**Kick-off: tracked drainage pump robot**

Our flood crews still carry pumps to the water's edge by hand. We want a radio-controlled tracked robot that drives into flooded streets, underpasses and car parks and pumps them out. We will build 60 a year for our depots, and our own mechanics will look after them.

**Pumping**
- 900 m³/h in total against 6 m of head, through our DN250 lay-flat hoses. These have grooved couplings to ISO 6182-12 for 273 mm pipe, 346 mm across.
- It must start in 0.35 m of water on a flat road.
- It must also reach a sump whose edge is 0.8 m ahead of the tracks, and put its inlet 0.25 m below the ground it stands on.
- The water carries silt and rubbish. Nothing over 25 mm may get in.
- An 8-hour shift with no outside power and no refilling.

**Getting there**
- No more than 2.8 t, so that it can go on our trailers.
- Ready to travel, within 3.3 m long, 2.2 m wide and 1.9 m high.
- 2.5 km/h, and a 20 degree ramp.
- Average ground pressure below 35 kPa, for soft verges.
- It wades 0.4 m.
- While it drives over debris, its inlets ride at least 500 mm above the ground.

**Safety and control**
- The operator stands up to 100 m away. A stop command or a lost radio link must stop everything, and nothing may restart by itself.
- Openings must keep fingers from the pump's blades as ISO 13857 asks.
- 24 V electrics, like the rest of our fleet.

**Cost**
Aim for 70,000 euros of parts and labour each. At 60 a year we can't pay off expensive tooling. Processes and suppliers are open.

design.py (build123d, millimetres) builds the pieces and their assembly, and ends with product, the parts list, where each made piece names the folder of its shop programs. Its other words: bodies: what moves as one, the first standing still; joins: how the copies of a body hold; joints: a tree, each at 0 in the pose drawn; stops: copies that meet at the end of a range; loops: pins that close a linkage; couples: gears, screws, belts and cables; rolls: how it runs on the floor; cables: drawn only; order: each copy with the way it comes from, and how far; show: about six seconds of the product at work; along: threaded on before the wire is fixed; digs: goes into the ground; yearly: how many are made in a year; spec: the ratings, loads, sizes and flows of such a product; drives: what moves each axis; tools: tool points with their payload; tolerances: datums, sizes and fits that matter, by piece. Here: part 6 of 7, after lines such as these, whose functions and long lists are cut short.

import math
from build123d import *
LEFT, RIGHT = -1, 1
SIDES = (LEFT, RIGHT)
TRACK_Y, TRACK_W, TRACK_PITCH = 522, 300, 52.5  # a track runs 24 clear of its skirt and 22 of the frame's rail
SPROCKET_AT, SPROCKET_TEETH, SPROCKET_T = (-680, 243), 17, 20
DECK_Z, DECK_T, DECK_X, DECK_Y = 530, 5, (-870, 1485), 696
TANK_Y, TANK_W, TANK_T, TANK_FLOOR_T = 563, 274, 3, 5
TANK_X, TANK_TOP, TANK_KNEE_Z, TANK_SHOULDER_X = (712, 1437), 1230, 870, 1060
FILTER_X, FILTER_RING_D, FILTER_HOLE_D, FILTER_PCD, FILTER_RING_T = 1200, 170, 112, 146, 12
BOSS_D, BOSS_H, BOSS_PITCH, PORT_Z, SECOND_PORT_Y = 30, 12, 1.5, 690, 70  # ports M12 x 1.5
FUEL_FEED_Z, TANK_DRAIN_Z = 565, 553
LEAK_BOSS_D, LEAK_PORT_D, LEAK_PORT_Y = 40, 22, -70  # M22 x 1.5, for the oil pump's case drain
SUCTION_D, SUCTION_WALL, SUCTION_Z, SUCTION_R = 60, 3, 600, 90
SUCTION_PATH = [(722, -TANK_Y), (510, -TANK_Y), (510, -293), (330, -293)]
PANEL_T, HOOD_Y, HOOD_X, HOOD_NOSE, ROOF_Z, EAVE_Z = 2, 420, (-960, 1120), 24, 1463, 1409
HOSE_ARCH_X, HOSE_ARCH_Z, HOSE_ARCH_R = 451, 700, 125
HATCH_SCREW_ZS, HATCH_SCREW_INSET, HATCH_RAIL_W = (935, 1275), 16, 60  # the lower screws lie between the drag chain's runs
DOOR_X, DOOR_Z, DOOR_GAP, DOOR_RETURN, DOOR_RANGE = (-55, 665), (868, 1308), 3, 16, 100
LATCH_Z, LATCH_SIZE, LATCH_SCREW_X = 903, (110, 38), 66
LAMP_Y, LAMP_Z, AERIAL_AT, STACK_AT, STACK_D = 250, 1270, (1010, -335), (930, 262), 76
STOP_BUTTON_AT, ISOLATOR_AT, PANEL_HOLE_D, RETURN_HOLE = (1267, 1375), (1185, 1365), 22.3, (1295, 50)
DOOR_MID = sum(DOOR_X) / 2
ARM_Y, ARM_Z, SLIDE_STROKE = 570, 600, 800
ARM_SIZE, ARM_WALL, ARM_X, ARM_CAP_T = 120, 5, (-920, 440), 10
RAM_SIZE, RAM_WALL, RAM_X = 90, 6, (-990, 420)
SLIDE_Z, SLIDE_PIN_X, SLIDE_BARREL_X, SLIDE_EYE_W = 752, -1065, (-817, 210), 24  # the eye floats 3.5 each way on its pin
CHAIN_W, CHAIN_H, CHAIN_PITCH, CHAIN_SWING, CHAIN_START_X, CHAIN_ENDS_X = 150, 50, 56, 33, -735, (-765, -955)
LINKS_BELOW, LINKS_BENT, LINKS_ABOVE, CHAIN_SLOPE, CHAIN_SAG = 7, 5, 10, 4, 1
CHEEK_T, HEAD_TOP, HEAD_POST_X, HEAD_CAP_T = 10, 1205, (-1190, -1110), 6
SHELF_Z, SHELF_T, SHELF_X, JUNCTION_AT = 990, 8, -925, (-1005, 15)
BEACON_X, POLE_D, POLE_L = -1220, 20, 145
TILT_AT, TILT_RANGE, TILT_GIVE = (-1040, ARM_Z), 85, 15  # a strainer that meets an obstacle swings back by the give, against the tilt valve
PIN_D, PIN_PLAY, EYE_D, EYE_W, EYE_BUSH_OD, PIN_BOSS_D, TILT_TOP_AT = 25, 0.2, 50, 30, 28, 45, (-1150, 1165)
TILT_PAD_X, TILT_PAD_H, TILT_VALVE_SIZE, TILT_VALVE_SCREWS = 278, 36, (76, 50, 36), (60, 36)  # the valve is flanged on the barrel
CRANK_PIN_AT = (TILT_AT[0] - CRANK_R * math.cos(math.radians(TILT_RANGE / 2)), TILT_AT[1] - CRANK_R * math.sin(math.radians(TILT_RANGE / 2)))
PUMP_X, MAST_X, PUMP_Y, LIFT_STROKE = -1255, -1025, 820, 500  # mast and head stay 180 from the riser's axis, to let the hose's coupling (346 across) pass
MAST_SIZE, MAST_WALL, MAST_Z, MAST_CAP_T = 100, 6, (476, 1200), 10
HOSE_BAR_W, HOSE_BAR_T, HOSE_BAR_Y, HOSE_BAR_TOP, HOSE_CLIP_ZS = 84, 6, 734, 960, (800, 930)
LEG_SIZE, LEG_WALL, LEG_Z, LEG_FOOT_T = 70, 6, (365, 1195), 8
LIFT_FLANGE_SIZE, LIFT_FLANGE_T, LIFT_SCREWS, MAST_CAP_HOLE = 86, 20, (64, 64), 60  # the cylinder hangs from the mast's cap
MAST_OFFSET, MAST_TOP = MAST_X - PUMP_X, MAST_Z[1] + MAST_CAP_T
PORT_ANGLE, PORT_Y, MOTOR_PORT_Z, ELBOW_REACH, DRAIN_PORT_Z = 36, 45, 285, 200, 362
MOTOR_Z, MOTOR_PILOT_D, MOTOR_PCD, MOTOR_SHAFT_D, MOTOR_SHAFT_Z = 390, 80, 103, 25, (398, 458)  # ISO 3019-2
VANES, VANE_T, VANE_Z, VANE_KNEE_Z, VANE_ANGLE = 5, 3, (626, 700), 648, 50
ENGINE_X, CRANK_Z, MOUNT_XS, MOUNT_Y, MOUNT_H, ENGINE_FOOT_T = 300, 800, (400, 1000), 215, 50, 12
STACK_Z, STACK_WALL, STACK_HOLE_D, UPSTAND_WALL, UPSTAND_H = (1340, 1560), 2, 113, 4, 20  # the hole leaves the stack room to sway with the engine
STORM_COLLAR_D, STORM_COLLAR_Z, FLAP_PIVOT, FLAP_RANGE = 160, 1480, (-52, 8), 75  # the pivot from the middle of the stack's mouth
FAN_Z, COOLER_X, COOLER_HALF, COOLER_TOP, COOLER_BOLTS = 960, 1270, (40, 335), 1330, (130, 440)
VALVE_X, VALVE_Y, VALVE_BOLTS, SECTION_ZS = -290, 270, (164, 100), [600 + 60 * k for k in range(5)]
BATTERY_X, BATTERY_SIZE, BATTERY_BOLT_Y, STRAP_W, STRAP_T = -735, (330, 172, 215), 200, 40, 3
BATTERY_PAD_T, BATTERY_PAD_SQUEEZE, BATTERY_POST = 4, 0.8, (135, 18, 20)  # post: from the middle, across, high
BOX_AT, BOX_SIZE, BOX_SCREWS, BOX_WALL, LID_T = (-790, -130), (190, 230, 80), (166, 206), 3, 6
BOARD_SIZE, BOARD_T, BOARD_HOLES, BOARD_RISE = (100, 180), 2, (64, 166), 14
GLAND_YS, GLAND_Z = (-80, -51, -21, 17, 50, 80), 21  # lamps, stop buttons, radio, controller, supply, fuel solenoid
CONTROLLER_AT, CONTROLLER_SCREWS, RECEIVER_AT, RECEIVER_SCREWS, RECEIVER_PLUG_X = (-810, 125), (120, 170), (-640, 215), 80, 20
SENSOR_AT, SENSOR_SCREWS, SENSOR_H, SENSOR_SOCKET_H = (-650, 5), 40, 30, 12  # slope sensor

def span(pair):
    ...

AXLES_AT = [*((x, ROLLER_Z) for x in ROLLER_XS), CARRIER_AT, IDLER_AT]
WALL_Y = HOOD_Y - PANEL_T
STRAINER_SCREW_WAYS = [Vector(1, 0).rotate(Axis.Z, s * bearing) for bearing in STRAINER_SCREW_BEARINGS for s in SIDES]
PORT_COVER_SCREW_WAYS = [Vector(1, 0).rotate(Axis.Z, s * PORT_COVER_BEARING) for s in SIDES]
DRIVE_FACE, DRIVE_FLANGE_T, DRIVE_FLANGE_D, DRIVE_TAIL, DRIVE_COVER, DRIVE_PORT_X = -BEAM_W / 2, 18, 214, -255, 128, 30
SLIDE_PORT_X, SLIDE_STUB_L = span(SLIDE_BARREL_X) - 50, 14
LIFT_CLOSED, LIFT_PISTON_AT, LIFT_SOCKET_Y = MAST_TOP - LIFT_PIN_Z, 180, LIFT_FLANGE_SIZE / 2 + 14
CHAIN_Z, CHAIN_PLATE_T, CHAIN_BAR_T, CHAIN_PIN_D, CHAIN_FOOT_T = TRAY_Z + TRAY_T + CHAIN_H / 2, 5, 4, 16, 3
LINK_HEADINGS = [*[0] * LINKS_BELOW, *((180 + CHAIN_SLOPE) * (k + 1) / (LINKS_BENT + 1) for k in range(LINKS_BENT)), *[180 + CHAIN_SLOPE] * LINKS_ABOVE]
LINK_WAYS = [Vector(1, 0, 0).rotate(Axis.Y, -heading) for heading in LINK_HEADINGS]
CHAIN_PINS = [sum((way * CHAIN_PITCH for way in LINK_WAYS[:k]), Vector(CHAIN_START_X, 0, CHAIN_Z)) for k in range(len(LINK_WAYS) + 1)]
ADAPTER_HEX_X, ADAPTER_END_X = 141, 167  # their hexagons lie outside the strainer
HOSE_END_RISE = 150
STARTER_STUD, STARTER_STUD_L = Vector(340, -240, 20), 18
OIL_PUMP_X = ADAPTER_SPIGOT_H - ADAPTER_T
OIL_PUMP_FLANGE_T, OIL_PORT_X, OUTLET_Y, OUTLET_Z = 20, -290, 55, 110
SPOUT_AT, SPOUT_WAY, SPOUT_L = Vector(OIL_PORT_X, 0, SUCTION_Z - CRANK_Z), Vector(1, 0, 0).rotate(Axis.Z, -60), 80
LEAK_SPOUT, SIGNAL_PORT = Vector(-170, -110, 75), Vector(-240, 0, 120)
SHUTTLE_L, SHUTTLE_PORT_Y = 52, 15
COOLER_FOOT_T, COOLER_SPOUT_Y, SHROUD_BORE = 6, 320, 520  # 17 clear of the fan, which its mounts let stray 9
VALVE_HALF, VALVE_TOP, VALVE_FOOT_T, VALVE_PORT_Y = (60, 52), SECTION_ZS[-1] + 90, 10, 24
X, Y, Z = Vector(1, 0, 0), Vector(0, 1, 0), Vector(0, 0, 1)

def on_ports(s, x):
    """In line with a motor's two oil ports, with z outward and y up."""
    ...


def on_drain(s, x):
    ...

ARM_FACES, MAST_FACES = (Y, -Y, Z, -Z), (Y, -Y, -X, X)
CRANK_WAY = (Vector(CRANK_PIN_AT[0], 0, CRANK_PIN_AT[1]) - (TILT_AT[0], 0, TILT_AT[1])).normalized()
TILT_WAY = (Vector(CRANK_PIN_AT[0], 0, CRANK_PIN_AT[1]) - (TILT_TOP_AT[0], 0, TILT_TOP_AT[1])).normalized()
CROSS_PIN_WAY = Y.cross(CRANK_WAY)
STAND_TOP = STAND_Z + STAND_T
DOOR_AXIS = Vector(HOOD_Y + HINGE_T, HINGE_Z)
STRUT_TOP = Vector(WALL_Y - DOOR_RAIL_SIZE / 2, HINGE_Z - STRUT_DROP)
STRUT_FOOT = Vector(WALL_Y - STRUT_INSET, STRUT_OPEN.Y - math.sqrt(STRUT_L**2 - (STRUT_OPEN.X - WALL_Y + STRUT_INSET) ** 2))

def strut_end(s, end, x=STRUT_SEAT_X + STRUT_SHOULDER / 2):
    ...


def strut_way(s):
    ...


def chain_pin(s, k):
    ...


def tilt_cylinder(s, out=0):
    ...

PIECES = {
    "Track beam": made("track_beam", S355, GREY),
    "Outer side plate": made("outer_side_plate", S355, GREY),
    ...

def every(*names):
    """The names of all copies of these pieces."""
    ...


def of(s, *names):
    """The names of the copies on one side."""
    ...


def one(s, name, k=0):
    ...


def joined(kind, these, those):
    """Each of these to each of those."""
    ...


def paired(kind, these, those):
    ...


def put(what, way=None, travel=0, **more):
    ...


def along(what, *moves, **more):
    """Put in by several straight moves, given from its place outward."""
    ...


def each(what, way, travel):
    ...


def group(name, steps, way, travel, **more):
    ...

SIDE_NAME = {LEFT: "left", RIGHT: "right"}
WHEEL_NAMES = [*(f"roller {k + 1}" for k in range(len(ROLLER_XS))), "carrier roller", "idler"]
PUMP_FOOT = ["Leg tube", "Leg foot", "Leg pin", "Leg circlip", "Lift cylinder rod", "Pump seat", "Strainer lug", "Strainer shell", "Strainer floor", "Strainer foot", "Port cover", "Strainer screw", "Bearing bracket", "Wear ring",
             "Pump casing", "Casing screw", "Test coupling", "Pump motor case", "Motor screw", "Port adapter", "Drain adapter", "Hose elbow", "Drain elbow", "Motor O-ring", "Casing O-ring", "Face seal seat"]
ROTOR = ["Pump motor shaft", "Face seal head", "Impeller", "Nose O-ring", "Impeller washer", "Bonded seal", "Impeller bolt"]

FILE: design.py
def wheel(s, k):
    return of(s, "Roller", "Idler")[k]


def link_name(s, k):
    return f"{SIDE_NAME[s]} chain link {k + 1}"


def side_bodies(s):
    n = SIDE_NAME[s]
    return {
        f"{n} sprocket": of(s, "Travel drive hub", "Sprocket", "Sprocket screw"),
        **{f"{n} {name}": [wheel(s, k)] for k, name in enumerate(WHEEL_NAMES)},
        f"{n} arm": of(s, "Sliding tube", "Arm puck", "Puck screw, thread lock", "Head cheek", "Trunnion", "Tilt bush", "Tilt seal", "Trunnion nipple", "Crank stop", "Pin boss", "Head pin", "Head shim", "Head circlip",
                       "Head cap", "Chain shelf", "Beacon pole", "Beacon", "Junction block", "Junction screw", "Chain screw, thread lock", "Moving chain bracket", "Slide cylinder rod"),
        **{link_name(s, k): [link] for k, link in enumerate(of(s, "Drag chain link"))},
        f"{n} tilt barrel": [*of(s, "Tilt cylinder barrel", "Tilt valve", "Tilt valve screw"), one(s, "Eye bush"), one(s, "Eye nipple")],
        f"{n} tilt rod": [*of(s, "Tilt cylinder rod"), one(s, "Eye bush", 1), one(s, "Eye nipple", 1)],
        f"{n} mast": of(s, "Mast tube", "Mast cap", "Mast saddle", "Hose bar", "Tilt shaft", "Crank hub", "Crank arm", "Crank pin", "Crank shim", "Crank circlip", "Cross pin", "Mast wear pad", "Mast pad insert",
                        "Mast pad screw, thread lock", "Mast scraper", "Mast scraper plate", "Mast scraper screw", "Lift cylinder barrel", "Lift cylinder screw", "Lift valve", "Lift valve screw"),
        f"{n} pump": of(s, *PUMP_FOOT, "Leg puck", "Leg puck screw, thread lock", "Outlet O-ring", "Riser foot", "Guide vane", "Tail cone", "Hub tube", "Riser tube", "Riser hoop", "Hose tail", "Outlet grid", "Riser collar",
                        "Guide shoe", "Front shoe", "Shoe washer", "Shoe screw", "Band clamp"),
        f"{n} impeller": of(s, *ROTOR),
        f"{n} door": [*of(s, "Door", "Door rail", "Door lug", "Hinge door leaf", "Door screw, thread lock", "Latch case", "Latch screw, thread lock"), one(s, "Strut screw, thread lock")],
        f"{n} strut rod": of(s, "Gas strut rod"),
        f"{n} strut tube": of(s, "Gas strut tube"),
        f"{n} latch": of(s, "Latch handle"),
    }


def joint(name, kind, on, moves, at, axis, **more):
    return {"name": name, "type": kind, "on": on, "moves": moves, "at": list(at), "axis": list(axis), **more}


def side_joints(s):
    n, track_y, arm_y, pump_y = SIDE_NAME[s], s * TRACK_Y, s * ARM_Y, s * PUMP_Y
    tilt_top = (TILT_TOP_AT[0], arm_y, TILT_TOP_AT[1])
    return [
        joint(f"{n} track", "hinge", "frame", f"{n} sprocket", (SPROCKET_AT[0], track_y, SPROCKET_AT[1]), -Y),
        *[joint(f"{n} {name}", "hinge", "frame", f"{n} {name}", (x, track_y, z), -Y) for name, (x, z) in zip(WHEEL_NAMES, AXLES_AT)],
        joint(f"{n} slide", "slide", "frame", f"{n} arm", (ARM_X[0], arm_y, ARM_Z), -X, range=[0, SLIDE_STROKE]),
        *[joint(link_name(s, k), "hinge", link_name(s, k - 1) if k else "frame", link_name(s, k), chain_pin(s, k), -Y, range=[-bend - CHAIN_SAG * (k > 0), CHAIN_SWING - bend], limp=True)
          for k, bend in enumerate(b - a for a, b in zip([0, *LINK_HEADINGS], LINK_HEADINGS))],
        joint(f"{n} tilt", "hinge", f"{n} arm", f"{n} mast", (TILT_AT[0], arm_y, TILT_AT[1]), Y, range=[-TILT_GIVE, TILT_RANGE]),
        joint(f"{n} tilt cylinder", "hinge", f"{n} arm", f"{n} tilt barrel", tilt_top, Y),
        joint(f"{n} tilt piston", "slide", f"{n} tilt barrel", f"{n} tilt rod", tilt_top, TILT_WAY),
        joint(f"{n} lift", "slide", f"{n} mast", f"{n} pump", (MAST_X, pump_y, MAST_Z[0]), -Z, range=[0, LIFT_STROKE]),
        joint(f"{n} impeller", "hinge", f"{n} pump", f"{n} impeller", (PUMP_X, pump_y, MOTOR_Z), Z),
        joint(f"{n} latch", "hinge", f"{n} door", f"{n} latch", (DOOR_MID, s * WALL_Y, LATCH_Z), Y, range=[0, 90], holds_by=of(s, "Latch handle", "Latch case")),
        joint(f"{n} door", "hinge", "frame", f"{n} door", strut_end(s, DOOR_AXIS, DOOR_MID), X * s, range=[0, DOOR_RANGE], after={f"{n} latch": 90}, holds_by=of(s, "Gas strut rod", "Gas strut tube")),
        joint(f"{n} strut", "hinge", "frame", f"{n} strut rod", strut_end(s, STRUT_FOOT), X),
        joint(f"{n} strut piston", "slide", f"{n} strut rod", f"{n} strut tube", strut_end(s, STRUT_FOOT), -strut_way(s)),
    ]


def side_drives(s):
    """Each valve section limits its own pressures, and in neutral opens both lines to the tank. On a cylinder, "brake" stands for the counterbalance valve that sits on it"""
    n = SIDE_NAME[s]
    return [
        # 20 cm3 x 37 at 140 bar, limited to 200; 41 l/min give 3 km/h
        {"joint": f"{n} track", "by": of(s, "Travel drive case", "Travel drive hub"), "rated": 1400, "peak": 2000, "speed": 336, "brake": True},
        # 50/30: it pushes with 40 bar and pulls with 160; 17 bar open its counterbalance valve. If the strainer meets a wall or snags, the tilt gives way first
        {"joint": f"{n} slide", "by": of(s, "Slide cylinder barrel", "Slide cylinder rod"), "rated": 7850, "peak": 20000, "speed": 80, "brake": True},
        # 50/30: from 0 to 85 degrees it pulls with 140 bar on a lever of 109 at least, and pushes with 100 bar on 148 at most.
        # Its valve relieves at 170 bar, 21.4 kN or 2.3 kN m: 2.7 kN on the fully lowered strainer, which then has 230 mm to swing back before the crank lands on its stop.
        # With a pump lowered the robot creeps at 1 km/h; one degree of tilt that wasn't asked for stops tracks and slide, within 70 mm.
        {"joint": f"{n} tilt", "by": of(s, "Tilt cylinder barrel", "Tilt cylinder rod"), "rated": 1900, "peak": 2900, "speed": 8, "brake": True},
        # 32/20, limited to 100 bar up, against 2 kN of pump and full hose, 1.1 of friction and 0.4 of back pressure; and to 25 bar down, too little to jack the robot up on its strainer
        # Its counterbalance valve meters the way down: it opens with 11 bar under the full load, 18 with none, and 22 against the friction of a level mast
        {"joint": f"{n} lift", "by": of(s, "Lift cylinder barrel", "Lift cylinder rod"), "rated": 4900, "peak": 4900, "speed": 80, "brake": True},
        # 28 cm3 at 240 bar, limited to 280; 65 l/min give 2,200 rpm. At 500 m3/h the blades take 62 N m and give 10.5 m, which the losses bring down to about 7; against a shut hose they take the rated torque.
        # The pump doesn't prime itself. Its strainer (0.081 m2) loses 0.4 m at the full flow, and the pump is slowed to keep that loss under half the water over the top slots.
        # On a flat floor it starts in 0.3 m of water with 190 m3/h, and gives 310 in 0.5 m. The full flow wants 0.8 m over the top slots, which it doesn't find: a sump under 0.5 m of water gives 0.62 m and about 450 m3/h, and on a ramp the arms stay in.
        # Over a sump or channel, or from level ground down a ramp, the blades go below the tracks' ground, and it starts in any water that stands on that ground.
        {"joint": f"{n} impeller", "by": of(s, "Pump motor case", "Pump motor shaft"), "rated": 100, "peak": 118, "speed": 13200},
    ]


def side_joins(s):
    """MIG welds on steel, TIG welds on stainless, projection or tack welds on the nuts."""
    def welds(name, *others):
        return joined("weld", of(s, name), of(s, *others))

    shell, hood_side, cowl_side_name = (["Oil tank shell-1"], ["Left hood side-1"], ["Left cowl side-1"]) if s == LEFT else (["Fuel tank shell-1"], ["Right hood side-1"], ["Right cowl side-1"])
    cheeks = of(s, "Head cheek")
    return [
        *welds("Track beam", "Outer side plate", "Inner side plate", "Yoke guide"),
        *joined("weld", every("Cross beam"), of(s, "Track beam", "Frame rail")),
        ["Cross beam-2", one(s, "Abutment"), "weld"],
        *joined("weld", of(s, "Frame rail"), every("Bumper", "Deck bearer", "Engine bearer")),
        *welds("Skirt", "Mudguard"),
        *welds("Inner side plate", "Drive rib"),
        ["Cross beam-1", one(s, "Drive rib", 1), "weld"],
        *paired("weld", of(s, "Yoke keeper"), of(s, "Outer side plate", "Inner side plate")),
        *welds("Yoke bridge", "Yoke shank", "Yoke arm"),
        *joined("weld", shell, of(s, "Tank floor", "Tank side", "Tank lug", "Gauge guard", "Gauge boss", "Drain boss", "Port boss", "Filler neck")),
        *welds("Tank floor", "Tank side", "Tank baffle"),
        *joined("weld", hood_side, ["Hood roof-1", "Hood front-1", *of(s, "Hood post", "Door stop", "Hatch rail")]),
        *paired("weld", every("Hood tie"), of(s, "Hood post")),
        *paired("weld", of(s, "Strut boss", "Cowl tab"), of(s, "Hood post")),
        *paired("weld", of(s, "Hatch nut"), [rail for rail in of(s, "Hatch rail") for _ in HATCH_SCREW_ZS]),
        *welds("Door", "Door rail", "Door lug"),
        *welds("Door rail", "Door lug"),
        *joined("clamp", of(s, "Arch trim"), hood_side),
        *joined("clamp", of(s, "Deck trim"), ["Deck-1"]),
        *joined("weld", cowl_side_name, ["Cowl roof-1", "Cowl back-1", "Cowl bulkhead-1"]),
        *welds("Arm tube", "Arm foot", "Arm cap", "Stanchion"),
        *paired("weld", of(s, "Stanchion"), of(s, "Tray seat")),
        *paired("press", of(s, "Arm pad insert", "Mast pad insert"), [pad for pad in of(s, "Arm wear pad", "Mast wear pad") for _ in SIDES]),
        *welds("Head cheek", "Sliding tube", "Head cap", "Chain shelf", "Crank stop"),
        *paired("weld", of(s, "Trunnion"), cheeks),
        *paired("weld", of(s, "Pin boss"), [cheeks[0], cheeks[0], cheeks[1], cheeks[1]]),
        *paired("press", of(s, "Tilt bush"), of(s, "Trunnion")),
        *paired("press", of(s, "Tilt seal"), [trunnion for trunnion in of(s, "Trunnion") for _ in SIDES]),
        *paired("press", of(s, "Eye bush"), of(s, "Tilt cylinder barrel", "Tilt cylinder rod")),
        *welds("Head cap", "Beacon pole"),
        *welds("Crank hub", "Crank arm"),
        *joined("press", of(s, "Cross pin"), of(s, "Crank hub", "Tilt shaft")),
        *welds("Mast saddle", "Tilt shaft", "Mast tube"),
        *welds("Hose bar", "Tilt shaft"),
        *welds("Mast tube", "Mast cap"),
        *welds("Leg tube", "Leg foot", "Pump seat"),
        *welds("Pump seat", "Strainer lug"),
        *welds("Strainer shell", "Strainer floor"),
        *welds("Strainer floor", "Strainer foot"),
        *paired("press", of(s, "Wear ring", "Face seal seat", "Face seal head"), of(s, "Bearing bracket", "Bearing bracket", "Impeller")),
        *welds("Tail cone", "Hub tube"),
        *welds("Guide vane", "Tail cone", "Riser foot"),
        *welds("Riser tube", "Riser foot", "Riser hoop", "Hose tail", "Riser collar"),
        *welds("Hose tail", "Outlet grid"),
        *joined("clamp", of(s, "Band clamp"), of(s, "Pump casing", "Riser foot")),
    ]


def weld_frame():
    steps = []
    for s in SIDES:
        outer = [put(of(s, "Outer side plate")), put([one(s, "Yoke keeper")], Y * -s, 20)]
        inner = [put(of(s, "Inner side plate")), put([one(s, "Yoke keeper", 1)], Y * s, 20), put(of(s, "Drive rib"), Y * -s, 20)]
        beam = [put(of(s, "Track beam")), put(of(s, "Yoke guide"), Z, 100), *group(f"{SIDE_NAME[s]} outer plate", outer, Y * s, 50), *group(f"{SIDE_NAME[s]} inner plate", inner, Y * -s, 50)]
        steps += group(f"{SIDE_NAME[s]} track frame", beam, Z, 400)
    deck = [put(["Deck-1"]), put(every("Nut plate"), -Z, 20), *[put(of(s, "Nut bar"), Y * -s, 20) for s in SIDES]]
    return [*steps, put(every("Cross beam"), Z, 200), put(every("Belly nut plate"), -Z, 20), put(every("Abutment"), Z, 200), put(every("Frame rail"), Z, 200), put(["Bumper-1"], -X, 50), put(["Bumper-2"], X, 50),
            put(every("Tow eye")[:2], -X, 50), put(every("Tow eye")[2:], X, 50), put(every("Deck bearer", "Engine bearer"), Z, 100), *group("deck unit", deck, Z, 100),
            *group("cleat", [put(["Cowl cleat-1"]), put(every("Cleat nut"), -X, 30)], Z, 50),
            put(every("Deck trim"), in_place="opened")]  # clipped on from the roll


def fit_running_gear(s):
    """The side plates and the yoke's arms are welded 0.5 wide on a jig, and the wheels' bolts draw them in"""
    n, out = SIDE_NAME[s], Y * s
    yoke = [put(of(s, "Yoke bridge")), put(of(s, "Yoke shank"), -X, 50), put([one(s, "Yoke arm")], out, 30), put([one(s, "Yoke arm", 1)], -out, 30)]
    steps = [along(of(s, "Track adjuster"), Z * 75, out * 300), along(of(s, "Adjuster bolt"), X * 30, Z * 70, out * 300), *group(f"{n} yoke", yoke, X, 350),
             put(of(s, "Yoke bolt"), X, 210)]
    for k, (name, shaft) in enumerate(zip(WHEEL_NAMES, of(s, "Roller shaft", "Idler shaft"))):
        steps.append(along([wheel(s, k), shaft], *{"carrier roller": (Vector(-110, 0, 30), out * 300), "idler": (X * 300,)}.get(name, (-Z * 150,))))
    bolts, screws, count = of(s, "Roller bolt"), of(s, "Drive screw"), len(AXLES_AT) - 1
    return [*steps, put([*bolts[:count], one(s, "Idler bolt")], out, 40), put([*bolts[count:], one(s, "Idler bolt", 1)], -out, 40), put(of(s, "Travel drive case", "Travel drive hub"), out, 400),
            along([screws[0], screws[-1]], -out * 35, X * 60, -out * 100, -Z * 400), along(screws[1:-1], -out * 35, -X * 300), put(of(s, "Sprocket"), out, 160), put(of(s, "Sprocket screw"), out, 50),
            put(of(s, "Wear strip"), out, 20), put(of(s, "Wear strip bolt"), out, 20)]


def fit_power_unit():
    engine = [put(every("Diesel engine", "Flywheel", "Cooling fan")), put(["Engine coupling-1"], -X, 80), put(every("Coupling screw"), -X, 70), put(["Pump adapter-1"], -X, 50),
              put(every("Adapter screw"), -X, 50), put(every("Oil pump case", "Oil pump shaft"), -X, 100), along(every("Oil pump screw")[:2], -X * 38, -Y * 300),
              along(every("Oil pump screw")[2:], -X * 38, Y * 300), put(["Intake elbow-1"], -X, 30), put(["Air cleaner-1"], Z, 200),
              put(every("Cleaner bolt"), Z, 26), *group("exhaust", [put(["Silencer-1"]), put(["Exhaust stack-1"], Z, 50)], Z, 200), along(every("Silencer bolt"), Z * 25.5, Y * 200),
              put(["Supply fuse-1"], -Y, 30), put(["Shuttle valve-1"], -X, 12)]
    electrics = [put(["Electrics stand-1"]), put(every("Relay box", "Controller", "Radio receiver", "Slope sensor"), Z, 100), put(every("Stand screw"), -Z, 30), put(["Relay board-1"], Z, 100),
                 put(every("Board screw"), Z, 100), put(every("Cable gland"), X, 30), put(["Relay box lid-1"], Z, 30), put(every("Lid screw"), Z, 30)]
    return [put(every("Engine mount"), Z, 50), along(every("Mount nut"), -Z * 45, X * 150, -Z * 500), *group("engine unit", engine, Z, 900), put(every("Engine nut"), Z, 25),
            along(["Cooler-1"], X * 70, Z * 900), put(every("Cooler bolt"), Z, 40), put(every("Cooler nut"), -Z, 25), put(every("Valve bank"), Z, 500), put(every("Valve bolt"), Z, 26),
            put(["Battery tray-1"], Z, 50), *each(every("Battery"), Z, 300), *group("strap", [put(["Battery strap-1"]), put(["Battery pad-1"], -Z, 250)], Z, 300), put(every("Battery bolt"), Z, 30),
            put(["Main fuse-1"], Z, 40), *group("electrics", electrics, Z, 500), put(every("Stand bolt"), Z, 30)]


def fit_tank(s):
    out = Y * s
    # The suction pipe is welded to the shell from inside while the tank's sides are still off, and to the socket's end from outside
    shell = [put(["Oil tank shell-1"], Z, 500), put(["Suction socket-1"], -X, 50), put(["Suction pipe-1"], -X, 130)] if s == LEFT else [put(["Fuel tank shell-1"], Z, 500)]
    weld = [put(of(s, "Tank floor")), put(of(s, "Tank baffle"), Z, 50), *shell, put([one(s, "Tank side")], out, 50),
            put([one(s, "Tank side", 1)], -out, 50), put(of(s, "Tank lug", "Filler neck"), Z, 100), put(of(s, "Gauge boss", "Drain boss"), X, 50), put(of(s, "Gauge guard"), X, 80),
            put(of(s, "Port boss"), -X, 50)]
    oil = [put(["Leak oil boss-1"], -X, 50), put(["Filter ring-1"], Z, 50), put(["Return filter-1"], Z, 300), put(every("Filter screw"), Z, 30),
           put(["Leak oil nipple-1"], -X, 30)] if s == LEFT else []
    fittings = [put(of(s, "Level gauge"), X, 60), put(of(s, "Gauge bolt", "Drain plug"), X, 50), put(of(s, "Hose nipple"), -X, 30), put(of(s, "Filler cap"), Z, 30)]
    return [*group(f"{SIDE_NAME[s]} tank", [*weld, *oil, *fittings], out, 500), along(of(s, "Tank bolt")[:2], Z * 26, -X * 60, Z * 300),
            along(of(s, "Tank bolt")[2:], Z * 26, X * 100), along(of(s, "Tank nut"), -Z * 70, out * 400)]


def fit_hood():
    hood = []
    for s, side in zip(SIDES, ("Left hood side-1", "Right hood side-1")):
        hood += group(f"{SIDE_NAME[s]} wall", [put([side]), put(of(s, "Hood post", "Door stop", "Hatch rail"), Y * -s, 80), put(of(s, "Hatch nut"), Y * -s, 20),
                                                put(of(s, "Strut boss", "Cowl tab"), X, 40)], Y * s, 100)
    hood += [put(["Hood tie-1"], -X, 100), put(["Hood tie-2"], X, 100), *group("front", [put(["Hood front-1"]), put(every("Panel nut"), X, 20)], -X, 50), put(["Hood roof-1"], Z, 50),
             put(["Roof upstand-1"], Z, 30)]
    for s in SIDES:
        n, out = SIDE_NAME[s], Y * s
        door = [put(of(s, "Door")), put(of(s, "Door rail"), -out, 30), put(of(s, "Door lug"), -out, 30), put(of(s, "Hinge fixed leaf", "Hinge door leaf"), out, 30), put(of(s, "Door screw, thread lock"), -out, 20)]
        hood += [put(of(s, "Arch trim"), -Z, 320), *group(f"{n} door unit", door, out, 100), along(of(s, "Hinge screw, thread lock"), -out * 100, -Z * 900),
                 put(of(s, "Latch case", "Latch handle"), -out, 40), put(of(s, "Latch screw, thread lock"), out, 20),
                 put(of(s, "Gas strut tube", "Gas strut rod"), -out, 60), put(of(s, "Strut screw, thread lock"), X, 30)]
    hood += [put(every("Work lamp"), -X, 40), put(every("Lamp nut"), X, 30), put(["Aerial-1"], Z, 40), put(["Aerial nut-1"], -Z, 30),
             put(["Emergency stop button-3"], -X, 30), put(["Emergency stop contacts-3"], X, 30), put(["Inlet panel-1"], -X, 30), put(every("Panel screw, thread lock"), -X, 20)]
    cowl = [put(["Cowl back-1"]), put(["Left cowl side-1"], -Y, 50), put(["Right cowl side-1"], Y, 50), *group("cowl top", [put(["Cowl roof-1"]), put(every("Hand hole nut"), -Z, 20)], Z, 50),
            put(["Cowl bulkhead-1"], -Z, 950), put(["Bulkhead seal-1"], -X, 30), put(["Emergency stop button-1", "Isolator key-1"], -Y, 30), put(["Emergency stop contacts-1", "Isolator switch-1"], Y, 30),
            put(["Emergency stop button-2"], Y, 30), put(["Emergency stop contacts-2"], -Y, 30), put(["Hand hole lid-1"], Z, 20), put(every("Hand hole screw"), Z, 20)]
    return [*group("hood", hood, Z, 1100), put(every("Hood bolt"), Z, 30), put(["Storm collar-1"], Z, 100), put(every("Rain cap", "Rain flap"), Z, 50),
            *group("cowl", cowl, X, 450), put(every("Cleat screw, thread lock"), X, 20), *[put(of(s, "Cowl screw, thread lock"), Y * s, 20) for s in SIDES]]


def build_pump(s):
    """The pump's cartridge: bracket, wear ring, motor, seal and impeller."""
    rotor = [put(of(s, "Impeller")), put(of(s, "Face seal head"), -Z, 60)]
    return [put(of(s, "Bearing bracket")), put(of(s, "Wear ring"), Z, 60), put(of(s, "Face seal seat"), Z, 120), put(of(s, "Motor O-ring"), -Z, 20), put(of(s, "Pump motor case", "Pump motor shaft"), -Z, 90),
            put(of(s, "Motor screw"), -Z, 180), *group(f"{SIDE_NAME[s]} rotor", rotor, Z, 120), put(of(s, "Nose O-ring"), Z, 20), put(of(s, "Impeller washer"), Z, 20), put(of(s, "Bonded seal"), Z, 10),
            put(of(s, "Impeller bolt"), Z, 80), put(of(s, "Casing O-ring"), in_place="opened")]


def drawn_out(steps, move):
    """Moves all that these steps have built, to free a tube's mouth."""
    return {copy: list(move) for step in steps for copy in (drawn_out(step["steps"], move) if "group" in step else step["put"]) if copy[0] != "@"}


def on_each_face(names, ways, travel):
    count = len(names) // len(ways)
    return [put(names[count * k:count * (k + 1)], way, travel) for k, way in enumerate(ways)]


def close_mouth(s, tube, inner, ways, out):
    """With the inner tube drawn out, the pads go into the mouth; then the scraper, which came threaded on that tube, is screwed to them."""
    steps, aside = [], drawn_out(inner, out * 400)
    for k, (pad, way) in enumerate(zip(of(s, f"{tube} wear pad"), ways)):
        name = f"{SIDE_NAME[s]} {tube.lower()} pad {k + 1}"
        steps += [{"group": name, "steps": [put([pad]), put(of(s, f"{tube} pad insert")[2 * k:2 * k + 2], way, 10)]}, along(["@" + name], out * 90, way * 30, aside=aside)]
    aside = {copy: move for copy, move in aside.items() if copy not in of(s, f"{tube} scraper", f"{tube} scraper plate")}
    return [*steps, *on_each_face(of(s, f"{tube} pad screw, thread lock"), ways, 15), put(of(s, f"{tube} scraper screw"), out, 20, aside=aside)]


def fit_arm(s):
    n, out = SIDE_NAME[s], Y * s
    ports = Vector(1, 0).rotate(Axis.Z, s * PORT_ANGLE)
    fixed = [put(of(s, "Arm tube")), put(of(s, "Arm foot"), -Z, 30), put(of(s, "Arm cap"), X, 30), put(of(s, "Stanchion"), Z, 30), put(of(s, "Tray seat"), Z, 30),
             put(of(s, "Slide cylinder barrel", "Slide cylinder rod"), out, 150), put(of(s, "Cylinder bolt"), -out, 32), put(of(s, "Cylinder hose end"), X, 20)]
    head = [put(of(s, "Sliding tube"))]
    for k, way in enumerate((out, -out)):
        cheek = [put([one(s, "Head cheek", k)]), put([one(s, "Trunnion", k)], way, 50), put(of(s, "Pin boss")[2 * k:2 * k + 2], -way, 40)]
        head += group(f"{n} cheek {k + 1}", cheek if k else [*cheek, put(of(s, "Crank stop"), -way, 40)], way, 80)
    head += [put(of(s, "Chain shelf"), X, 50), put(of(s, "Head cap"), Z, 30), put(of(s, "Beacon pole"), Z, 30), put([one(s, "Tilt bush")], out, 50), put([one(s, "Tilt bush", 1)], -out, 50),
             *[along([seal], way * 20, -X * 150) for seal, way in zip(of(s, "Tilt seal"), (out, -out, -out, out))], put(of(s, "Trunnion nipple"), Z, 20),
             put(of(s, "Beacon"), Z, 30), put(of(s, "Junction block"), -Z, 30), put(of(s, "Junction screw"), Z, 30), *each(of(s, "Arm scraper plate", "Arm scraper"), X, span(RAM_X)),
             *on_each_face(of(s, "Puck screw, thread lock"), ARM_FACES, 20), *on_each_face(of(s, "Arm puck"), ARM_FACES, 20)]
    back = TILT_WAY.cross(Y)
    cylinder = [put(of(s, "Tilt cylinder barrel", "Tilt cylinder rod")), put(of(s, "Eye bush"), out, 40), put(of(s, "Eye nipple"), -back, 20), put(of(s, "Tilt valve"), back, 20),
                put(of(s, "Tilt valve screw"), back, 50)]
    crank = [put(of(s, "Crank hub")), put([one(s, "Crank arm")], -Y, 40), put([one(s, "Crank arm", 1)], Y, 40)]
    mast = [put(of(s, "Tilt shaft")), put(of(s, "Hose bar"), out, 60), put(of(s, "Mast saddle"), out, 30), put(of(s, "Mast tube"), out, 50), put(of(s, "Mast cap"), Z, 30)]
    leg = [put(of(s, "Leg tube")), *group(f"{n} seat", [put(of(s, "Pump seat")), put(of(s, "Strainer lug"), -Z, 20)], -Z, 120), put(of(s, "Leg foot"), -Z, 30),
           *each(of(s, "Mast scraper plate", "Mast scraper"), Z, span(LEG_Z)), *on_each_face(of(s, "Leg puck screw, thread lock"), MAST_FACES, 20), *on_each_face(of(s, "Leg puck"), MAST_FACES, 20)]
    strainer = [put(of(s, "Strainer shell")), put(of(s, "Strainer floor"), -Z, 30), put(of(s, "Strainer foot"), -Z, 30)]
    screws = [put([screw], way.rotate(Axis.Z, s * PORT_ANGLE), 20) for screw, way in zip(of(s, "Strainer screw"), STRAINER_SCREW_WAYS + PORT_COVER_SCREW_WAYS)]
    riser = [put(of(s, "Tail cone")), put(of(s, "Hub tube"), -Z, 30), *[put([vane], Vector(1, 0).rotate(Axis.Z, 360 * k / VANES), 40) for k, vane in enumerate(of(s, "Guide vane"))],
             put(of(s, "Riser foot"), Z, 160), put(of(s, "Riser tube"), Z, 150), put(of(s, "Riser hoop", "Riser collar"), Z, 550), put(of(s, "Hose tail"), Z, 30), put(of(s, "Outlet grid"), Z, 100)]
    pump = [*mast, *group(f"{n} leg", leg, -Z, 900), *close_mouth(s, "Mast", leg, MAST_FACES, -Z),
            put(of(s, "Lift cylinder barrel", "Lift cylinder rod"), Z, 850), put(of(s, "Lift cylinder screw"), Z, 40), put(of(s, "Leg pin"), out, 90), put(of(s, "Leg circlip"), in_place="opened"),
            put(of(s, "Lift valve"), Z, 30), put(of(s, "Lift valve screw"), Z, 30),
            *group(f"{n} cartridge", build_pump(s), Z, 260), put(of(s, "Pump casing"), Z, 160), put(of(s, "Test coupling"), -X, 20), put(of(s, "Casing screw"), -Z, 220), put(of(s, "Port cover"), ports, 30), *screws[len(STRAINER_SCREW_WAYS):],
            put(of(s, "Port adapter", "Drain adapter"), ports, 130), put(of(s, "Hose elbow", "Drain elbow"), ports, 15), *group(f"{n} strainer", strainer, -Z, 220), *screws[:len(STRAINER_SCREW_WAYS)],
            put(of(s, "Outlet O-ring"), Z, 20), *group(f"{n} riser", riser, Z, 180),
            put([one(s, "Band clamp")], Y, 300), put([one(s, "Band clamp", 1)], -Y, 300), put(of(s, "Front shoe"), Z, 200), put(of(s, "Guide shoe"), X, 150), put(of(s, "Shoe washer"), Z, 10), put(of(s, "Shoe screw"), Z, 30)]
    return [
        *group(f"{n} fixed arm", fixed, out, 250), put(of(s, "Arm bolt"), Z, 35), along(of(s, "Arm nut"), -Z * 70, out * 400),
        *group(f"{n} sliding arm", head, -X, 1400), *close_mouth(s, "Arm", head, ARM_FACES, -X),
        put([one(s, "Head pin", 1)], -out, 140), put([one(s, "Head shim", 1)], out, 20), put([one(s, "Head circlip", 1)], in_place="opened"),
        put(of(s, "Chain tray"), Z, 30), put(of(s, "Fixed chain bracket", "Moving chain bracket"), Z, 60), put(of(s, "Tray screw, thread lock", "Chain screw, thread lock"), Z, 60),
        *[put([link], in_place="opened") for link in of(s, "Drag chain link")],  # the side plates spring over the pins
        *group(f"{n} crank", crank, CRANK_WAY, 200), *group(f"{n} mast unit", pump, out, 300),
        put(of(s, "Cross pin"), CROSS_PIN_WAY, 110), *group(f"{n} tilt cylinder unit", cylinder, -X, 180),
        put(of(s, "Crank pin"), out, 75), put(of(s, "Crank shim"), -out, 12), put(of(s, "Crank circlip"), in_place="opened"),
        put([one(s, "Head pin")], -out, 125), put([one(s, "Head shim")], out, 20), put([one(s, "Head circlip")], in_place="opened"),
    ]


def fit_track(s):
    """The endless track is levered over the wheels with the idler drawn in; "wound" stands for that"""
    out = Y * s
    return [put(of(s, "Track"), in_place="wound"), *group(f"{SIDE_NAME[s]} skirt unit", [put(of(s, "Skirt")), put(of(s, "Mudguard"), -out, 30)], out, 350), put(of(s, "Skirt bolt"), out, 25)]


def fit_belly_guard():
    """It goes on last, over the travel drives' lines."""
    return [put(["Belly guard-1"], -X - Z, 150), *on_each_face(every("Belly bolt"), (-X, -Z), 20)]


def fit_hatch(s):
    return [along(of(s, "Hatch"), Y * s * 10, Z * 650), put(of(s, "Hatch screw"), Y * s, 20)]


# Hoses and cables. The routes of one side are given as (x, distance from the middle, z)

def laid(body, points, radius):
    """A line along a polyline with round corners."""
    points = [Vector(p) for p in points]
    ways = [(b - a).normalized() for a, b in zip(points, points[1:])]
    stations = [(body, points[0], ways[0])]
    for corner, before, after in zip(points[1:], ways, ways[1:]):
        tangent = radius * math.tan(math.radians(before.get_angle(after)) / 2)
        stations += [(body, corner - before * tangent, before), (body, corner + after * tangent, after)]
    return [*stations, (body, points[-1], ways[-1])]


def u_turn(body, start, end, way):
    """A half circle that leaves along way."""
    start, end = Vector(start), Vector(end)
    return [(body, start, way), (body, (start + end) / 2 + way * (end - start).length / 2, (end - start).normalized()), (body, end, -way)]


def line(d, stations, s=RIGHT, finish="#202022 rubber"):
    apart = [b for a, b in zip([None, *stations], stations) if a is None or (Vector(b[1]) - Vector(a[1])).length > 0.5]
    return {"d": d, "finish": finish, "through": [[body, *([round(v.X, 3), round(s * v.Y, 3), round(v.Z, 3)] for v in (Vector(at), Vector(way)))] for body, at, way in apart]}


def run(d, points, s=RIGHT, body="frame", **more):
    """A line within one body, with bends of three diameters."""
    return line(d, laid(body, points, BEND * d), s, **more)


BEND, PUMP_HOSE, DRAIN_HOSE, CYLINDER_HOSE, TRAVEL_HOSE, LEAK_HOSE, LOOM, LEAD, BATTERY_LEAD = 3.1, 32, 16, 12, 20, 24, 10, 6, 14
PORTS_X, PORT_YS = VALVE_X + VALVE_HALF[0] + 22, (VALVE_Y - VALVE_PORT_Y, VALVE_Y + VALVE_PORT_Y)
TRAVEL_Z, SLIDE_PORT_Z, LIFT_Z, TILT_Z, PUMP_Z = SECTION_ZS
BANK_TOP = VALVE_TOP + 22
ARCH_TURN_X, NIPPLE_X, CHAIN_OUT_X = HOSE_ARCH_X - HOSE_ARCH_R + 14, TANK_X[0] - BOSS_H - 48, CHAIN_ENDS_X[1] - 30
PLUG_X, PLUG_Z, GLANDS_Z = CONTROLLER_AT[0] + CONTROLLER_SCREWS[0] / 2 + 45, STAND_TOP + 24, STAND_TOP + GLAND_Z
# The lines to mast and pump go as one bundle down the head's inner side, under the head in a hanging loop, and up the hose bar. Tilting winds 80 mm of that loop onto the shaft, and it has 150 to give.
# From the bar on, the pump's hoses stand in a free arch behind the mast, which tilts with it and has the length for the whole lift.
DROP_X, DROP_Y, RISE_X, RISE_Y, TILT_LOOP_Z = -1185, 477, TILT_AT[0] - 55, HOSE_BAR_Y - HOSE_BAR_T / 2 - PUMP_HOSE - 1, 490
HOSE_ARCH = Spline([(TILT_AT[0], RISE_Y, HOSE_CLIP_ZS[1]), (-1028, 698, 1090), (-980, 718, 1250), (-880, 825, 1335), (-862, 935, 1235), (-925, 960, 1010)], tangents=[Z, (-0.38, 0, -1)])


def in_bundle(at, way, beside, ahead):
    """A station that lies off the bundle's middle."""
    forward = (way * way.X - X).normalized()
    return Vector(at) + forward * ahead + way.cross(forward) * beside, way


def in_arch(u, beside, ahead):
    return in_bundle(HOSE_ARCH @ u, HOSE_ARCH % u, beside, ahead)


def over_tilt(s, start, beside, ahead):
    """From the drag chain's end to the top of the hose bar."""
    arm, mast, y, z = f"{SIDE_NAME[s]} arm", f"{SIDE_NAME[s]} mast", DROP_Y + beside, CHAIN_PINS[-1].Z + 3 + ahead
    middle = [*u_turn(arm, (DROP_X, DROP_Y, TILT_LOOP_Z), (RISE_X, RISE_Y, TILT_LOOP_Z), -Z), (mast, (RISE_X, RISE_Y, ARM_Z), Z), *((mast, (TILT_AT[0], RISE_Y, clip), Z) for clip in HOSE_CLIP_ZS)]
    return [(arm, (CHAIN_OUT_X, *start), -X), *laid(arm, [(DROP_X + 100, y, z), (DROP_X - ahead, y, z), (DROP_X - ahead, y, z - 200)], 100 + ahead),
            *((body, *in_bundle(at, way, beside, ahead)) for body, at, way in middle)]


def through_chain(s, beside, lane, turn_x=-805):
    """Forward beside the arm, up into the drag chain and out at the head."""
    (y, z), (lane_y, lane_z) = beside, lane
    links = [(link_name(s, k), CHAIN_PINS[k] + way * CHAIN_PITCH / 2 + Y * lane_y + way.cross(Y) * lane_z, way) for k, way in enumerate(LINK_WAYS)]
    return [*u_turn("frame", (turn_x, y, z), (turn_x, lane_y, CHAIN_Z + lane_z), -X), *links]


def from_valve(port, beside, turn=0):
    """From a port of the valve bank out through the hood's arch."""
    return [("frame", (PORTS_X, *port), X), *u_turn("frame", (ARCH_TURN_X + turn, *port), (ARCH_TURN_X + turn, *beside), X)]

def side_lines(s):
    arm, mast, pump, barrel = (f"{SIDE_NAME[s]} {name}" for name in ("arm", "mast", "pump", "tilt barrel"))
    top, arch_us = CHAIN_PINS[-1].Z + 3, [k / 8 for k in range(9)]
    elbows = [(place * Pos(0, HOSE_END_RISE, ELBOW_REACH - ADAPTER_END_X)).position for place in (*on_ports(RIGHT, ADAPTER_END_X), on_drain(RIGHT, ADAPTER_END_X))]
    lines = []

    # Pump motor: pressure and return (compact DN19, 280 bar, bending to R100) and case drain, in a spiral guard
    drops = [((-1070, 965, 770), (-0.35, 0, -1)), ((-1005, 910, 720), (-0.25, -0.05, -1))]
    for port_y, beside, lane_y, offset, drop, elbow_at in zip(PORT_YS[::-1], ((466, 603), (466, 570)), (519, 486), (16.5, -16.5), drops, elbows):
        lines.append(line(PUMP_HOSE, [*from_valve((port_y, PUMP_Z), beside, -14), *through_chain(s, beside, (lane_y, 0), -840), *over_tilt(s, (lane_y, top), offset, 0),
                                      *((mast, *in_arch(u, offset, 0)) for u in arch_us[1:]), (pump, *drop), (pump, elbow_at, -Z)], s))
    if s == LEFT:
        drain = laid("frame", [(NIPPLE_X, TANK_Y, PORT_Z), (590, TANK_Y, PORT_Z), (490, 492, 640), (300, 492, 630)], 60)
    else:
        drain = laid("frame", [(NIPPLE_X, SECOND_PORT_Y - TANK_Y, PORT_Z), (550, SECOND_PORT_Y - TANK_Y, PORT_Z), (550, -300, PORT_Z), (465, -220, 640), (465, 220, 640), (550, 300, 640), (550, 492, 640), (300, 492, 630)], 50)
    lines.append(line(DRAIN_HOSE, [*drain, *through_chain(s, (492, 630), (580, -9)), *over_tilt(s, (580, top + 9), 0, 19),
                                   *((mast, *in_arch(u, 0, 19)) for u in arch_us[1:]), (pump, (-1035, 935, 760), (-0.35, 0, -1)), (pump, elbows[2], -Z)], s))
    turns, first = 18, 0.25
    coil = [in_arch(first + (1 - first) * k / (32 * turns), 37 * math.cos(math.tau * k / 32), 30 * math.sin(math.tau * k / 32) + 4)[0] for k in range(32 * turns + 1)]
    lines.append(line(10, [(mast, coil[k], (coil[k + 1] - coil[k - 1]).normalized()) for k in range(4, 32 * turns, 8)], s, "#2c2e36 plastic"))

    # Tilt and lift cylinders, by way of their holding valves
    block_x, block_z, lift_top = JUNCTION_AT[0] - 12, SHELF_Z - 66, MAST_TOP + LIFT_FLANGE_T + 30
    for port_y, beside_y, lane_y, j in zip(PORT_YS[::-1], (456, 470), (546, 563), SIDES):
        lines.append(line(CYLINDER_HOSE, [*from_valve((port_y, TILT_Z), (beside_y, 632), 20), *through_chain(s, (beside_y, 632), (lane_y, 8)),
                                          *u_turn(arm, (block_x - 3, lane_y, top - 8), (block_x - 3, lane_y + 4, block_z + 8), -X), (arm, (block_x, lane_y + 4, block_z + 8), X)], s))
        lines.append(line(CYLINDER_HOSE, [*from_valve((port_y, LIFT_Z), (beside_y, 646), 20), *through_chain(s, (beside_y, 646), (lane_y, -8)), *over_tilt(s, (lane_y, top + 8), 14.5 * j, 23),
                                          (mast, (TILT_AT[0] - 36, RISE_Y - 14.5 * j, 1120), Z), (mast, (MAST_X + 10 * j - 20, 745, lift_top - 12), (0.4, 1, 0.8)), (mast, (MAST_X + 10 * j, PUMP_Y - 19, lift_top), Y)], s))
        port = (tilt_cylinder(RIGHT) * Pos(TILT_PAD_X + TILT_VALVE_SIZE[0] / 2, j * JUNCTION_AT[1], TILT_PAD_H + TILT_VALVE_SIZE[2] / 2)).position
        lines.append(line(LOOM, [(arm, (block_x + 10, port.Y, block_z), -Z), *u_turn(arm, (block_x + 10, port.Y, port.Z - 8), port - Z * 8, -Z)[:2], (barrel, port, Z)], s))

    # Slide cylinder and travel drive
    rear, front = SLIDE_BARREL_X[1] + SLIDE_STUB_L + 48, SLIDE_BARREL_X[1] - SLIDE_PORT_X
    lines += [run(CYLINDER_HOSE, [(PORTS_X, PORT_YS[1], SLIDE_PORT_Z), (385, PORT_YS[1], SLIDE_PORT_Z), (385, ARM_Y, SLIDE_Z), (rear, ARM_Y, SLIDE_Z)], s),
              run(CYLINDER_HOSE, [(PORTS_X, PORT_YS[0], SLIDE_PORT_Z), (362, PORT_YS[0], SLIDE_PORT_Z), (362, 480, SLIDE_Z), (front, 480, SLIDE_Z), (front, ARM_Y - 40, SLIDE_Z)], s)]
    drive_y, (drive_x, drive_z) = TRACK_Y + DRIVE_TAIL, SPROCKET_AT
    for port_y, x, y, z, j in zip(PORT_YS, (-110, -55), (170, 130), (400, 370), (1, -1)):
        port_x = drive_x + j * DRIVE_PORT_X
        lines.append(run(TRAVEL_HOSE, [(PORTS_X, port_y, TRAVEL_Z), (x, port_y, TRAVEL_Z), (x, y, z), (port_x, y, z), (port_x, y, drive_z), (port_x, drive_y + 15, drive_z)], s))

    lines.append(run(CYLINDER_HOSE, [(drive_x, drive_y, drive_z - 30), (drive_x, 228, drive_z - 30), (drive_x, 228, 458), (-35, 228, 458), (-35, 228, 548), (250, 228, 548), (330, 90, 548),
                                     (446, 90, 548), (446, 90, 605), (465, 90, 640)], s))  # case drain, teed into the line that crosses to the oil tank

    # Oil pump to valve bank, and the load-sensing line back to the shuttle valve on its regulator
    pump_x, shuttle = ENGINE_X + OIL_PORT_X, SIGNAL_PORT + (ENGINE_X - SHUTTLE_L, SHUTTLE_PORT_Y, CRANK_Z)
    lines += [run(PUMP_HOSE, [(pump_x, OUTLET_Y, CRANK_Z + OUTLET_Z), (pump_x, OUTLET_Y, 1070), (VALVE_X + 26, VALVE_Y, 1070), (VALVE_X + 26, VALVE_Y, BANK_TOP)], s),
              run(LOOM, [(VALVE_X + VALVE_HALF[0] - 3, VALVE_Y, 905), (-120, VALVE_Y, 905), (-120, SHUTTLE_PORT_Y, shuttle.Z), shuttle], s)]

    # Controller to the valve solenoids, the encoders and the beacon
    plug_y, solenoid_x = CONTROLLER_AT[1] * s - 40 * s + 8, VALVE_X - VALVE_HALF[0] - 135
    trunk_x, socket_z = solenoid_x - 40, MAST_TOP + LIFT_FLANGE_T / 2
    lines += [run(LOOM, [(PLUG_X, plug_y, PLUG_Z - 7), (trunk_x, plug_y, PLUG_Z - 7), (trunk_x, VALVE_Y, PLUG_Z - 7), (trunk_x, VALVE_Y, TRAVEL_Z), (solenoid_x, VALVE_Y, TRAVEL_Z)], s),
              *(run(LEAD, [(trunk_x, VALVE_Y, z + 30), (trunk_x, VALVE_Y, z), (solenoid_x, VALVE_Y, z)], s) for z in SECTION_ZS[1:]),
              line(LOOM, [*laid("frame", [(PLUG_X, plug_y, PLUG_Z + 7), (-500, plug_y, PLUG_Z + 7), (-500, 345, PLUG_Z + 7), (-500, 345, 700), (345, 345, 700), (345, 492, 690), (200, 492, 648), (100, 492, 648)], 31),
                          *through_chain(s, (492, 648), (580, 9)), *laid(arm, [(CHAIN_OUT_X, 580, top - 9), (-1062, 600, top - 9), (-1062, 600, 1100), (-940, 600, 1150), (-900, 600, 1215), (-950, 600, 1270), (-1100, 590, HEAD_TOP + 25), (BEACON_X + 20, ARM_Y, HEAD_TOP + 25), (BEACON_X + 20, ARM_Y, HEAD_TOP + HEAD_CAP_T + POLE_L)], 31)], s),
              run(LEAD, [(250, 492, 662), (195, 492, 700), (195, 492, SLIDE_Z - 15), (195, ARM_Y - 27, SLIDE_Z - 15)], s),
              line(LEAD, [(arm, (-1062, 596, 1078), Vector(-1, 0, 1)), (barrel, (tilt_cylinder(RIGHT) * Pos(36, 0, 30)).position, -X)], s),
              line(LEAD, [*over_tilt(s, (588, top - 3), 0, 31), (mast, (TILT_AT[0] - 44, RISE_Y, 1130), Z), (mast, (MAST_X, PUMP_Y - LIFT_SOCKET_Y, socket_z), Y)], s),
              run(LEAD, [(-200, 345, 700), (-10, 345, 690), (-10, 200, 560), (-10, 200, 430), (drive_x, 205, 430), (drive_x, 205, drive_z + 30), (drive_x, drive_y, drive_z + 30)], s)]
    return lines


def gland(k):
    """Where a line starts at a terminal of the relay board, level with its gland in the box."""
    return BOX_AT[0] + BOARD_SIZE[0] / 2 - 2, BOX_AT[1] + GLAND_YS[k], GLANDS_Z


def engine_lines():
    pipe_x, pipe_y = SUCTION_PATH[-1]
    spout, posts_z, post_x, post_y = SPOUT_AT + (ENGINE_X, 0, CRANK_Z), DECK_Z + STRAP_T + BATTERY_SIZE[2] + BATTERY_POST[2], BATTERY_POST[0], BATTERY_SIZE[1] / 2
    core_x, plug_y, (switch_x, switch_z), (stop_x, stop_z) = COOLER_X - COOLER_HALF[0], CONTROLLER_AT[1] - 70, ISOLATOR_AT, STOP_BUTTON_AT
    (lamps, stop, radio, control, supply, fuel), lamp_x, red = (gland(k) for k in range(len(GLAND_YS))), HOOD_X[0] + 20, "#9c1c14 rubber"
    leak, (can_x, relay_x), socket_y = LEAK_SPOUT + (ENGINE_X, 0, CRANK_Z), (RECEIVER_AT[0] + s * RECEIVER_PLUG_X for s in SIDES), RECEIVER_AT[1] - 70
    return_x, stud = VALVE_X - 26, STARTER_STUD + (ENGINE_X, 0, CRANK_Z)
    return [
        # Suction, return (the right bank's is teed into the left one's), the oil pump's case drain, coolant and fuel
        run(SUCTION_D, [(pipe_x, pipe_y, SUCTION_Z), spout + SPOUT_WAY * (pipe_y / SPOUT_WAY.Y), spout + SPOUT_WAY * SPOUT_L]),
        run(38, [(return_x, -VALVE_Y, BANK_TOP), (return_x, -VALVE_Y, 1130), (return_x, -356, 1330), (780, -356, 1330), (1060, -350, 1050), (1060, -305, 605), (core_x, -305, 605)]),
        run(PUMP_HOSE, [(return_x, VALVE_Y, BANK_TOP), (return_x, VALVE_Y, 1090), (return_x, -VALVE_Y, 1090)]),
        run(LEAK_HOSE, [leak, (leak.X, -280, leak.Z + 15), (525, -280, leak.Z + 15), (530, -400, 735), (535, LEAK_PORT_Y - TANK_Y, PORT_Z + 10), (NIPPLE_X, LEAK_PORT_Y - TANK_Y, PORT_Z)]),
        run(38, [(FILTER_X, -COOLER_SPOUT_Y, RETURN_HOLE[0]), (FILTER_X, 72 - TANK_Y, RETURN_HOLE[0])]),
        run(38, [(1040, 105, CRANK_Z + 355), (1040, 105, 1295), (core_x, 105, 1295)]),
        run(32, [(core_x, -110, 605), (1096, -110, 605), (1096, -110, CRANK_Z - 90)]),
        run(12, [*((x, y, FUEL_FEED_Z) for x, y in ((NIPPLE_X, TANK_Y), (552, TANK_Y), (552, 300), (465, 220), (465, -185), (700, -185))), (700, -185, CRANK_Z + 130)]),
        run(12, [(NIPPLE_X, TANK_Y, PORT_Z), (552, TANK_Y, PORT_Z), (552, 300, PORT_Z), (465, 220, 675), (465, -185, 675), (820, -185, 675), (820, -185, CRANK_Z + 100)]),
        # Batteries in series, main fuse, isolator, starter, and the earths of engine and frame
        run(BATTERY_LEAD, [(BATTERY_X - post_x, y, z) for y, z in ((-post_y, posts_z), (-post_y, 830), (post_y, 830), (post_y, posts_z))]),
        run(BATTERY_LEAD, [(BATTERY_X + post_x + 45, -post_y, posts_z + 6), (-420, -post_y, posts_z + 6), (-420, -310, 1335), (switch_x - 13, -310, 1335), (switch_x - 13, 57 - HOOD_Y, switch_z)], finish=red),
        run(BATTERY_LEAD, [(switch_x + 13, 57 - HOOD_Y, switch_z), (switch_x + 13, -270, 1338), (1000, -290, 1338), (1000, -305, stud.Z), (stud.X, -305, stud.Z), stud - Y * STARTER_STUD_L], finish=red),
        run(BATTERY_LEAD, [(BATTERY_X + post_x, post_y, posts_z), (BATTERY_X + post_x, post_y, 830), (-470, post_y, 830), (-470, post_y, 620), (ENGINE_X + OIL_PUMP_X, post_y, 620)]),
        run(LOOM, [(BATTERY_X + post_x, post_y, posts_z), (BATTERY_X + post_x, post_y, 810), (BATTERY_X, BATTERY_BOLT_Y, 810), (BATTERY_X, BATTERY_BOLT_Y, DECK_Z + 14)]),
        # Relay board
        run(LOOM, [supply, (-600, supply[1], GLANDS_Z), (-520, -35, 1010), (60, -35, 1010), (200, -310, 1010), (stud.X - 40, -310, 1010), stud + (-40, -70, 0), stud + (-40, -35, 0)]),
        run(8, [stop, (-600, stop[1], GLANDS_Z), (-600, stop[1], 1100), (-600, -328, 1344), (1160, -328, 1344), (1160, -250, 1375), (stop_x, -250, stop_z), (stop_x, 47 - HOOD_Y, stop_z)]),
        run(8, [fuel, (-600, fuel[1], GLANDS_Z), (-520, -18, 990), (60, -18, 990), (200, -276, 990), (900, -276, 990), (900, -215, 990)]),
        run(8, [(stop_x, 47 - HOOD_Y, stop_z + 10), (stop_x, -300, stop_z + 10), (1180, -200, stop_z + 10), (1180, 200, stop_z + 10), (stop_x, 300, stop_z), (stop_x, HOOD_Y - 47, stop_z)]),
        run(8, [(-600, stop[1], 1060), (-600, stop[1] + 40, 1150), (-700, 0, LAMP_Z), (HOOD_X[0] + 47, 0, LAMP_Z)]),
        run(8, [radio, (relay_x, radio[1], GLANDS_Z), (relay_x, radio[1], 1030), (relay_x, 70, 1030), (relay_x, 105, STAND_TOP + 25), (relay_x, socket_y, STAND_TOP + 25)]),
        run(LOOM, [control, (-635, control[1], GLANDS_Z), (-635, control[1], 995), (-635, plug_y, 995), (-635, plug_y, PLUG_Z), (PLUG_X, plug_y, PLUG_Z)]),
        run(8, [lamps, (-620, lamps[1], GLANDS_Z), (-620, lamps[1], 1150)]),
        *(run(LEAD, [(-620, lamps[1], 1140), (-620, lamps[1], 1200), (-700, s * LAMP_Y, LAMP_Z), (lamp_x, s * LAMP_Y, LAMP_Z)]) for s in SIDES),
        # Controller to engine and receiver; aerial
        run(LOOM, [(PLUG_X, plug_y + 12, PLUG_Z + 8), (-600, plug_y + 12, PLUG_Z + 8), (-520, 0, 970), (60, 0, 970), (200, -255, 970), (860, -255, 970), (860, -215, 970)]),
        run(LEAD, [(PLUG_X, plug_y + 55, PLUG_Z), (can_x, plug_y + 55, PLUG_Z), (can_x, socket_y, PLUG_Z)]),
        run(LEAD, [(SENSOR_AT[0], plug_y + 22, PLUG_Z + 7), (SENSOR_AT[0], plug_y + 22, 975), (*SENSOR_AT, 975), (*SENSOR_AT, STAND_TOP + SENSOR_H + SENSOR_SOCKET_H)]),  # slope sensor, from the left encoders' loom
        run(LEAD, [(*RECEIVER_AT, STAND_TOP + 62), (*RECEIVER_AT, 1330), (-250, 100, 1415), (*AERIAL_AT, 1415), (*AERIAL_AT, ROOF_Z + PANEL_T - 20)]),
    ]


# Supply rails
#   24 V battery: two 12 V 100 Ah in series and the engine's 55 A alternator, through a 250 A fuse and the isolator (35 mm2) to the starter,
#     and from there through a 30 A fuse (2 x 4 mm2) to the relay board.
#   24 V fused, 15 A, from the board: controller and radio receiver (1 A), the encoders of the six cylinders and two travel drives (0.3 A), the slope sensor (0.1 A), two beacons (0.5 A).
#   24 V switched by the board's two stop relays in series: the controller's valve outputs (ten sections of 0.7 A) and the engine's fuel solenoid (1.2 A).
#   24 V fused, 3 A, from the board: two work lamps (1 A) on the board's lamp driver.
#   24 V fused, 1 A, from the switched rail or the receiver's start output: the two stop loops.
# Each stop relay has a loop of its own through one contact of each of the three stop buttons, one of the receiver's two stop relays, and a transistor of the controller.
# So a button, the transmitter's stop, a lost link or the controller (oil pressure, heat, normal shutdown) drops both; then the spools centre, the counterbalance valves and the
# travel drives' spring brakes close, and the engine stops. The loops live on the rail that they switch, so nothing restarts until the transmitter's start key is pressed.
# One loop lies on the plus side and one on the minus side: a short between them blows the fuse. At each start the controller closes each relay alone and reads the rail behind it.
# Each valve section is on a proportional output of the controller, each encoder and the slope sensor on its CAN bus; the engine's loom carries the start signal, speed, coolant temperature
# and oil pressure. The engine turns its fan by a belt.
# The controller runs the tracks only with both arms fully in, and lets the arms out only within 3 degrees of level.
# Oil: tank, suction pipe, pump (148 l/min at most; the two water pumps take 130, at 180 bar or 45 kW of the engine in their duty and 260 bar or 64 kW at most), the two valve banks,
# cooler, filter, tank. The oil pump has its own DN16 case drain (0.05 bar warm, 0.3 cold); the motors drain by DN8 (0.8 bar warm, 3 to 4 cold, against their seals' 6).
# A shuttle valve gives the pump the higher of the two banks' load signals. The case drains pass neither cooler nor filter. Tees, hose ends and clips along the lines are left out


def fits(*seats):
    """Round seats about z, each as (diameter, height, band), in line within 0.1."""
    return {"general": "ISO 2768-mK", "features": [{"at": [0, d / 2, z], "size": band, "position": 0.1} for d, z, band in seats]}


SHOW_LINKS = 4


def slid_out(links):
    """The slide, and the drag chain's hinges, once so many links have left the tray."""
    bend, first, last = LINK_HEADINGS[LINKS_BELOW], LINKS_BELOW, LINKS_BELOW + LINKS_BENT + 1
    rising = {f"chain link {first - k}": bend * (k < links) for k in range(LINKS_BELOW)}
    return {"slide": 2 * CHAIN_PITCH * links, **rising, **{f"chain link {last - k}": -bend * (k < links) for k in range(SHOW_LINKS)}}


def at_both(moves):
    return {f"{SIDE_NAME[s]} {name}": value for s in SIDES for name, value in moves.items()}


product = {
    "name": "Tracked drainage pump robot",
    "yearly": 60,
    # Every screw in a tapped hole or weld nut goes in with medium thread lock.
    "pieces": PIECES,
    "bodies": {"frame": [], "flywheel": every("Flywheel", "Engine coupling", "Coupling screw", "Oil pump shaft"), "rain flap": ["Rain flap-1"], **side_bodies(LEFT), **side_bodies(RIGHT)},
    "joins": [
        *side_joins(LEFT), *side_joins(RIGHT),
        *paired("weld", every("Tow eye"), ["Bumper-1", "Bumper-1", "Bumper-2", "Bumper-2"]),
        *joined("weld", ["Deck-1"], every("Deck bearer", "Engine bearer", "Cowl cleat", "Nut plate", "Nut bar")),
        *joined("weld", ["Cowl cleat-1"], every("Cleat nut")),
        *joined("weld", ["Hood front-1"], every("Panel nut")),
        *joined("weld", ["Oil tank shell-1"], ["Suction pipe-1", "Suction socket-1", "Filter ring-1", "Leak oil boss-1"]),
        ["Suction socket-1", "Suction pipe-1", "weld"], ["Hood roof-1", "Roof upstand-1", "weld"],
        *joined("weld", ["Cross beam-1"], every("Belly nut plate")),
        *joined("clamp", ["Storm collar-1", "Rain cap-1"], ["Exhaust stack-1"]),
        *joined("clamp", ["Intake elbow-1"], ["Air cleaner-1", "Diesel engine-1"]),
        ["Hood roof-1", "Hood front-1", "weld"], ["Cowl roof-1", "Cowl back-1", "weld"], ["Exhaust stack-1", "Silencer-1", "weld"], ["Battery pad-1", "Battery strap-1", "glue"],
        *joined("weld", ["Cowl roof-1"], every("Cowl bulkhead", "Hand hole nut")),
        ["Bulkhead seal-1", "Cowl bulkhead-1", "glue"], ["Main fuse-1", "Battery-1", "clamp"],
    ],
    "joints": [*side_joints(LEFT), *side_joints(RIGHT), joint("engine", "hinge", "frame", "flywheel", (ENGINE_X, 0, CRANK_Z), X),
               joint("rain flap", "hinge", "frame", "rain flap", (STACK_AT[0] + FLAP_PIVOT[0], STACK_AT[1], STACK_Z[1] + FLAP_PIVOT[1]), -Y, range=[0, FLAP_RANGE], holds_by="load")],
    "drives": [*side_drives(LEFT), *side_drives(RIGHT), {"joint": "engine", "by": ["Diesel engine-1", "Flywheel-1"], "rated": 325, "peak": 380, "speed": 13200}],
    "loops": [{"between": [f"{SIDE_NAME[s]} tilt rod", f"{SIDE_NAME[s]} mast"], "at": [CRANK_PIN_AT[0], s * ARM_Y, CRANK_PIN_AT[1]], "axis": [0, 1, 0]} for s in SIDES]
             + [{"between": [link_name(s, len(LINK_WAYS) - 1), f"{SIDE_NAME[s]} arm"], "at": list(chain_pin(s, -1)), "axis": [0, 1, 0]} for s in SIDES]
             + [{"between": [f"{SIDE_NAME[s]} strut tube", f"{SIDE_NAME[s]} door"], "at": list(strut_end(s, STRUT_TOP)), "axis": [1, 0, 0]} for s in SIDES],
    "couples": [{"follows": f"{SIDE_NAME[s]} {name}", "drive": f"{SIDE_NAME[s]} track", "between": [wheel(s, k), one(s, "Sprocket")], "belt": one(s, "Track")} for s in SIDES for k, name in enumerate(WHEEL_NAMES)],
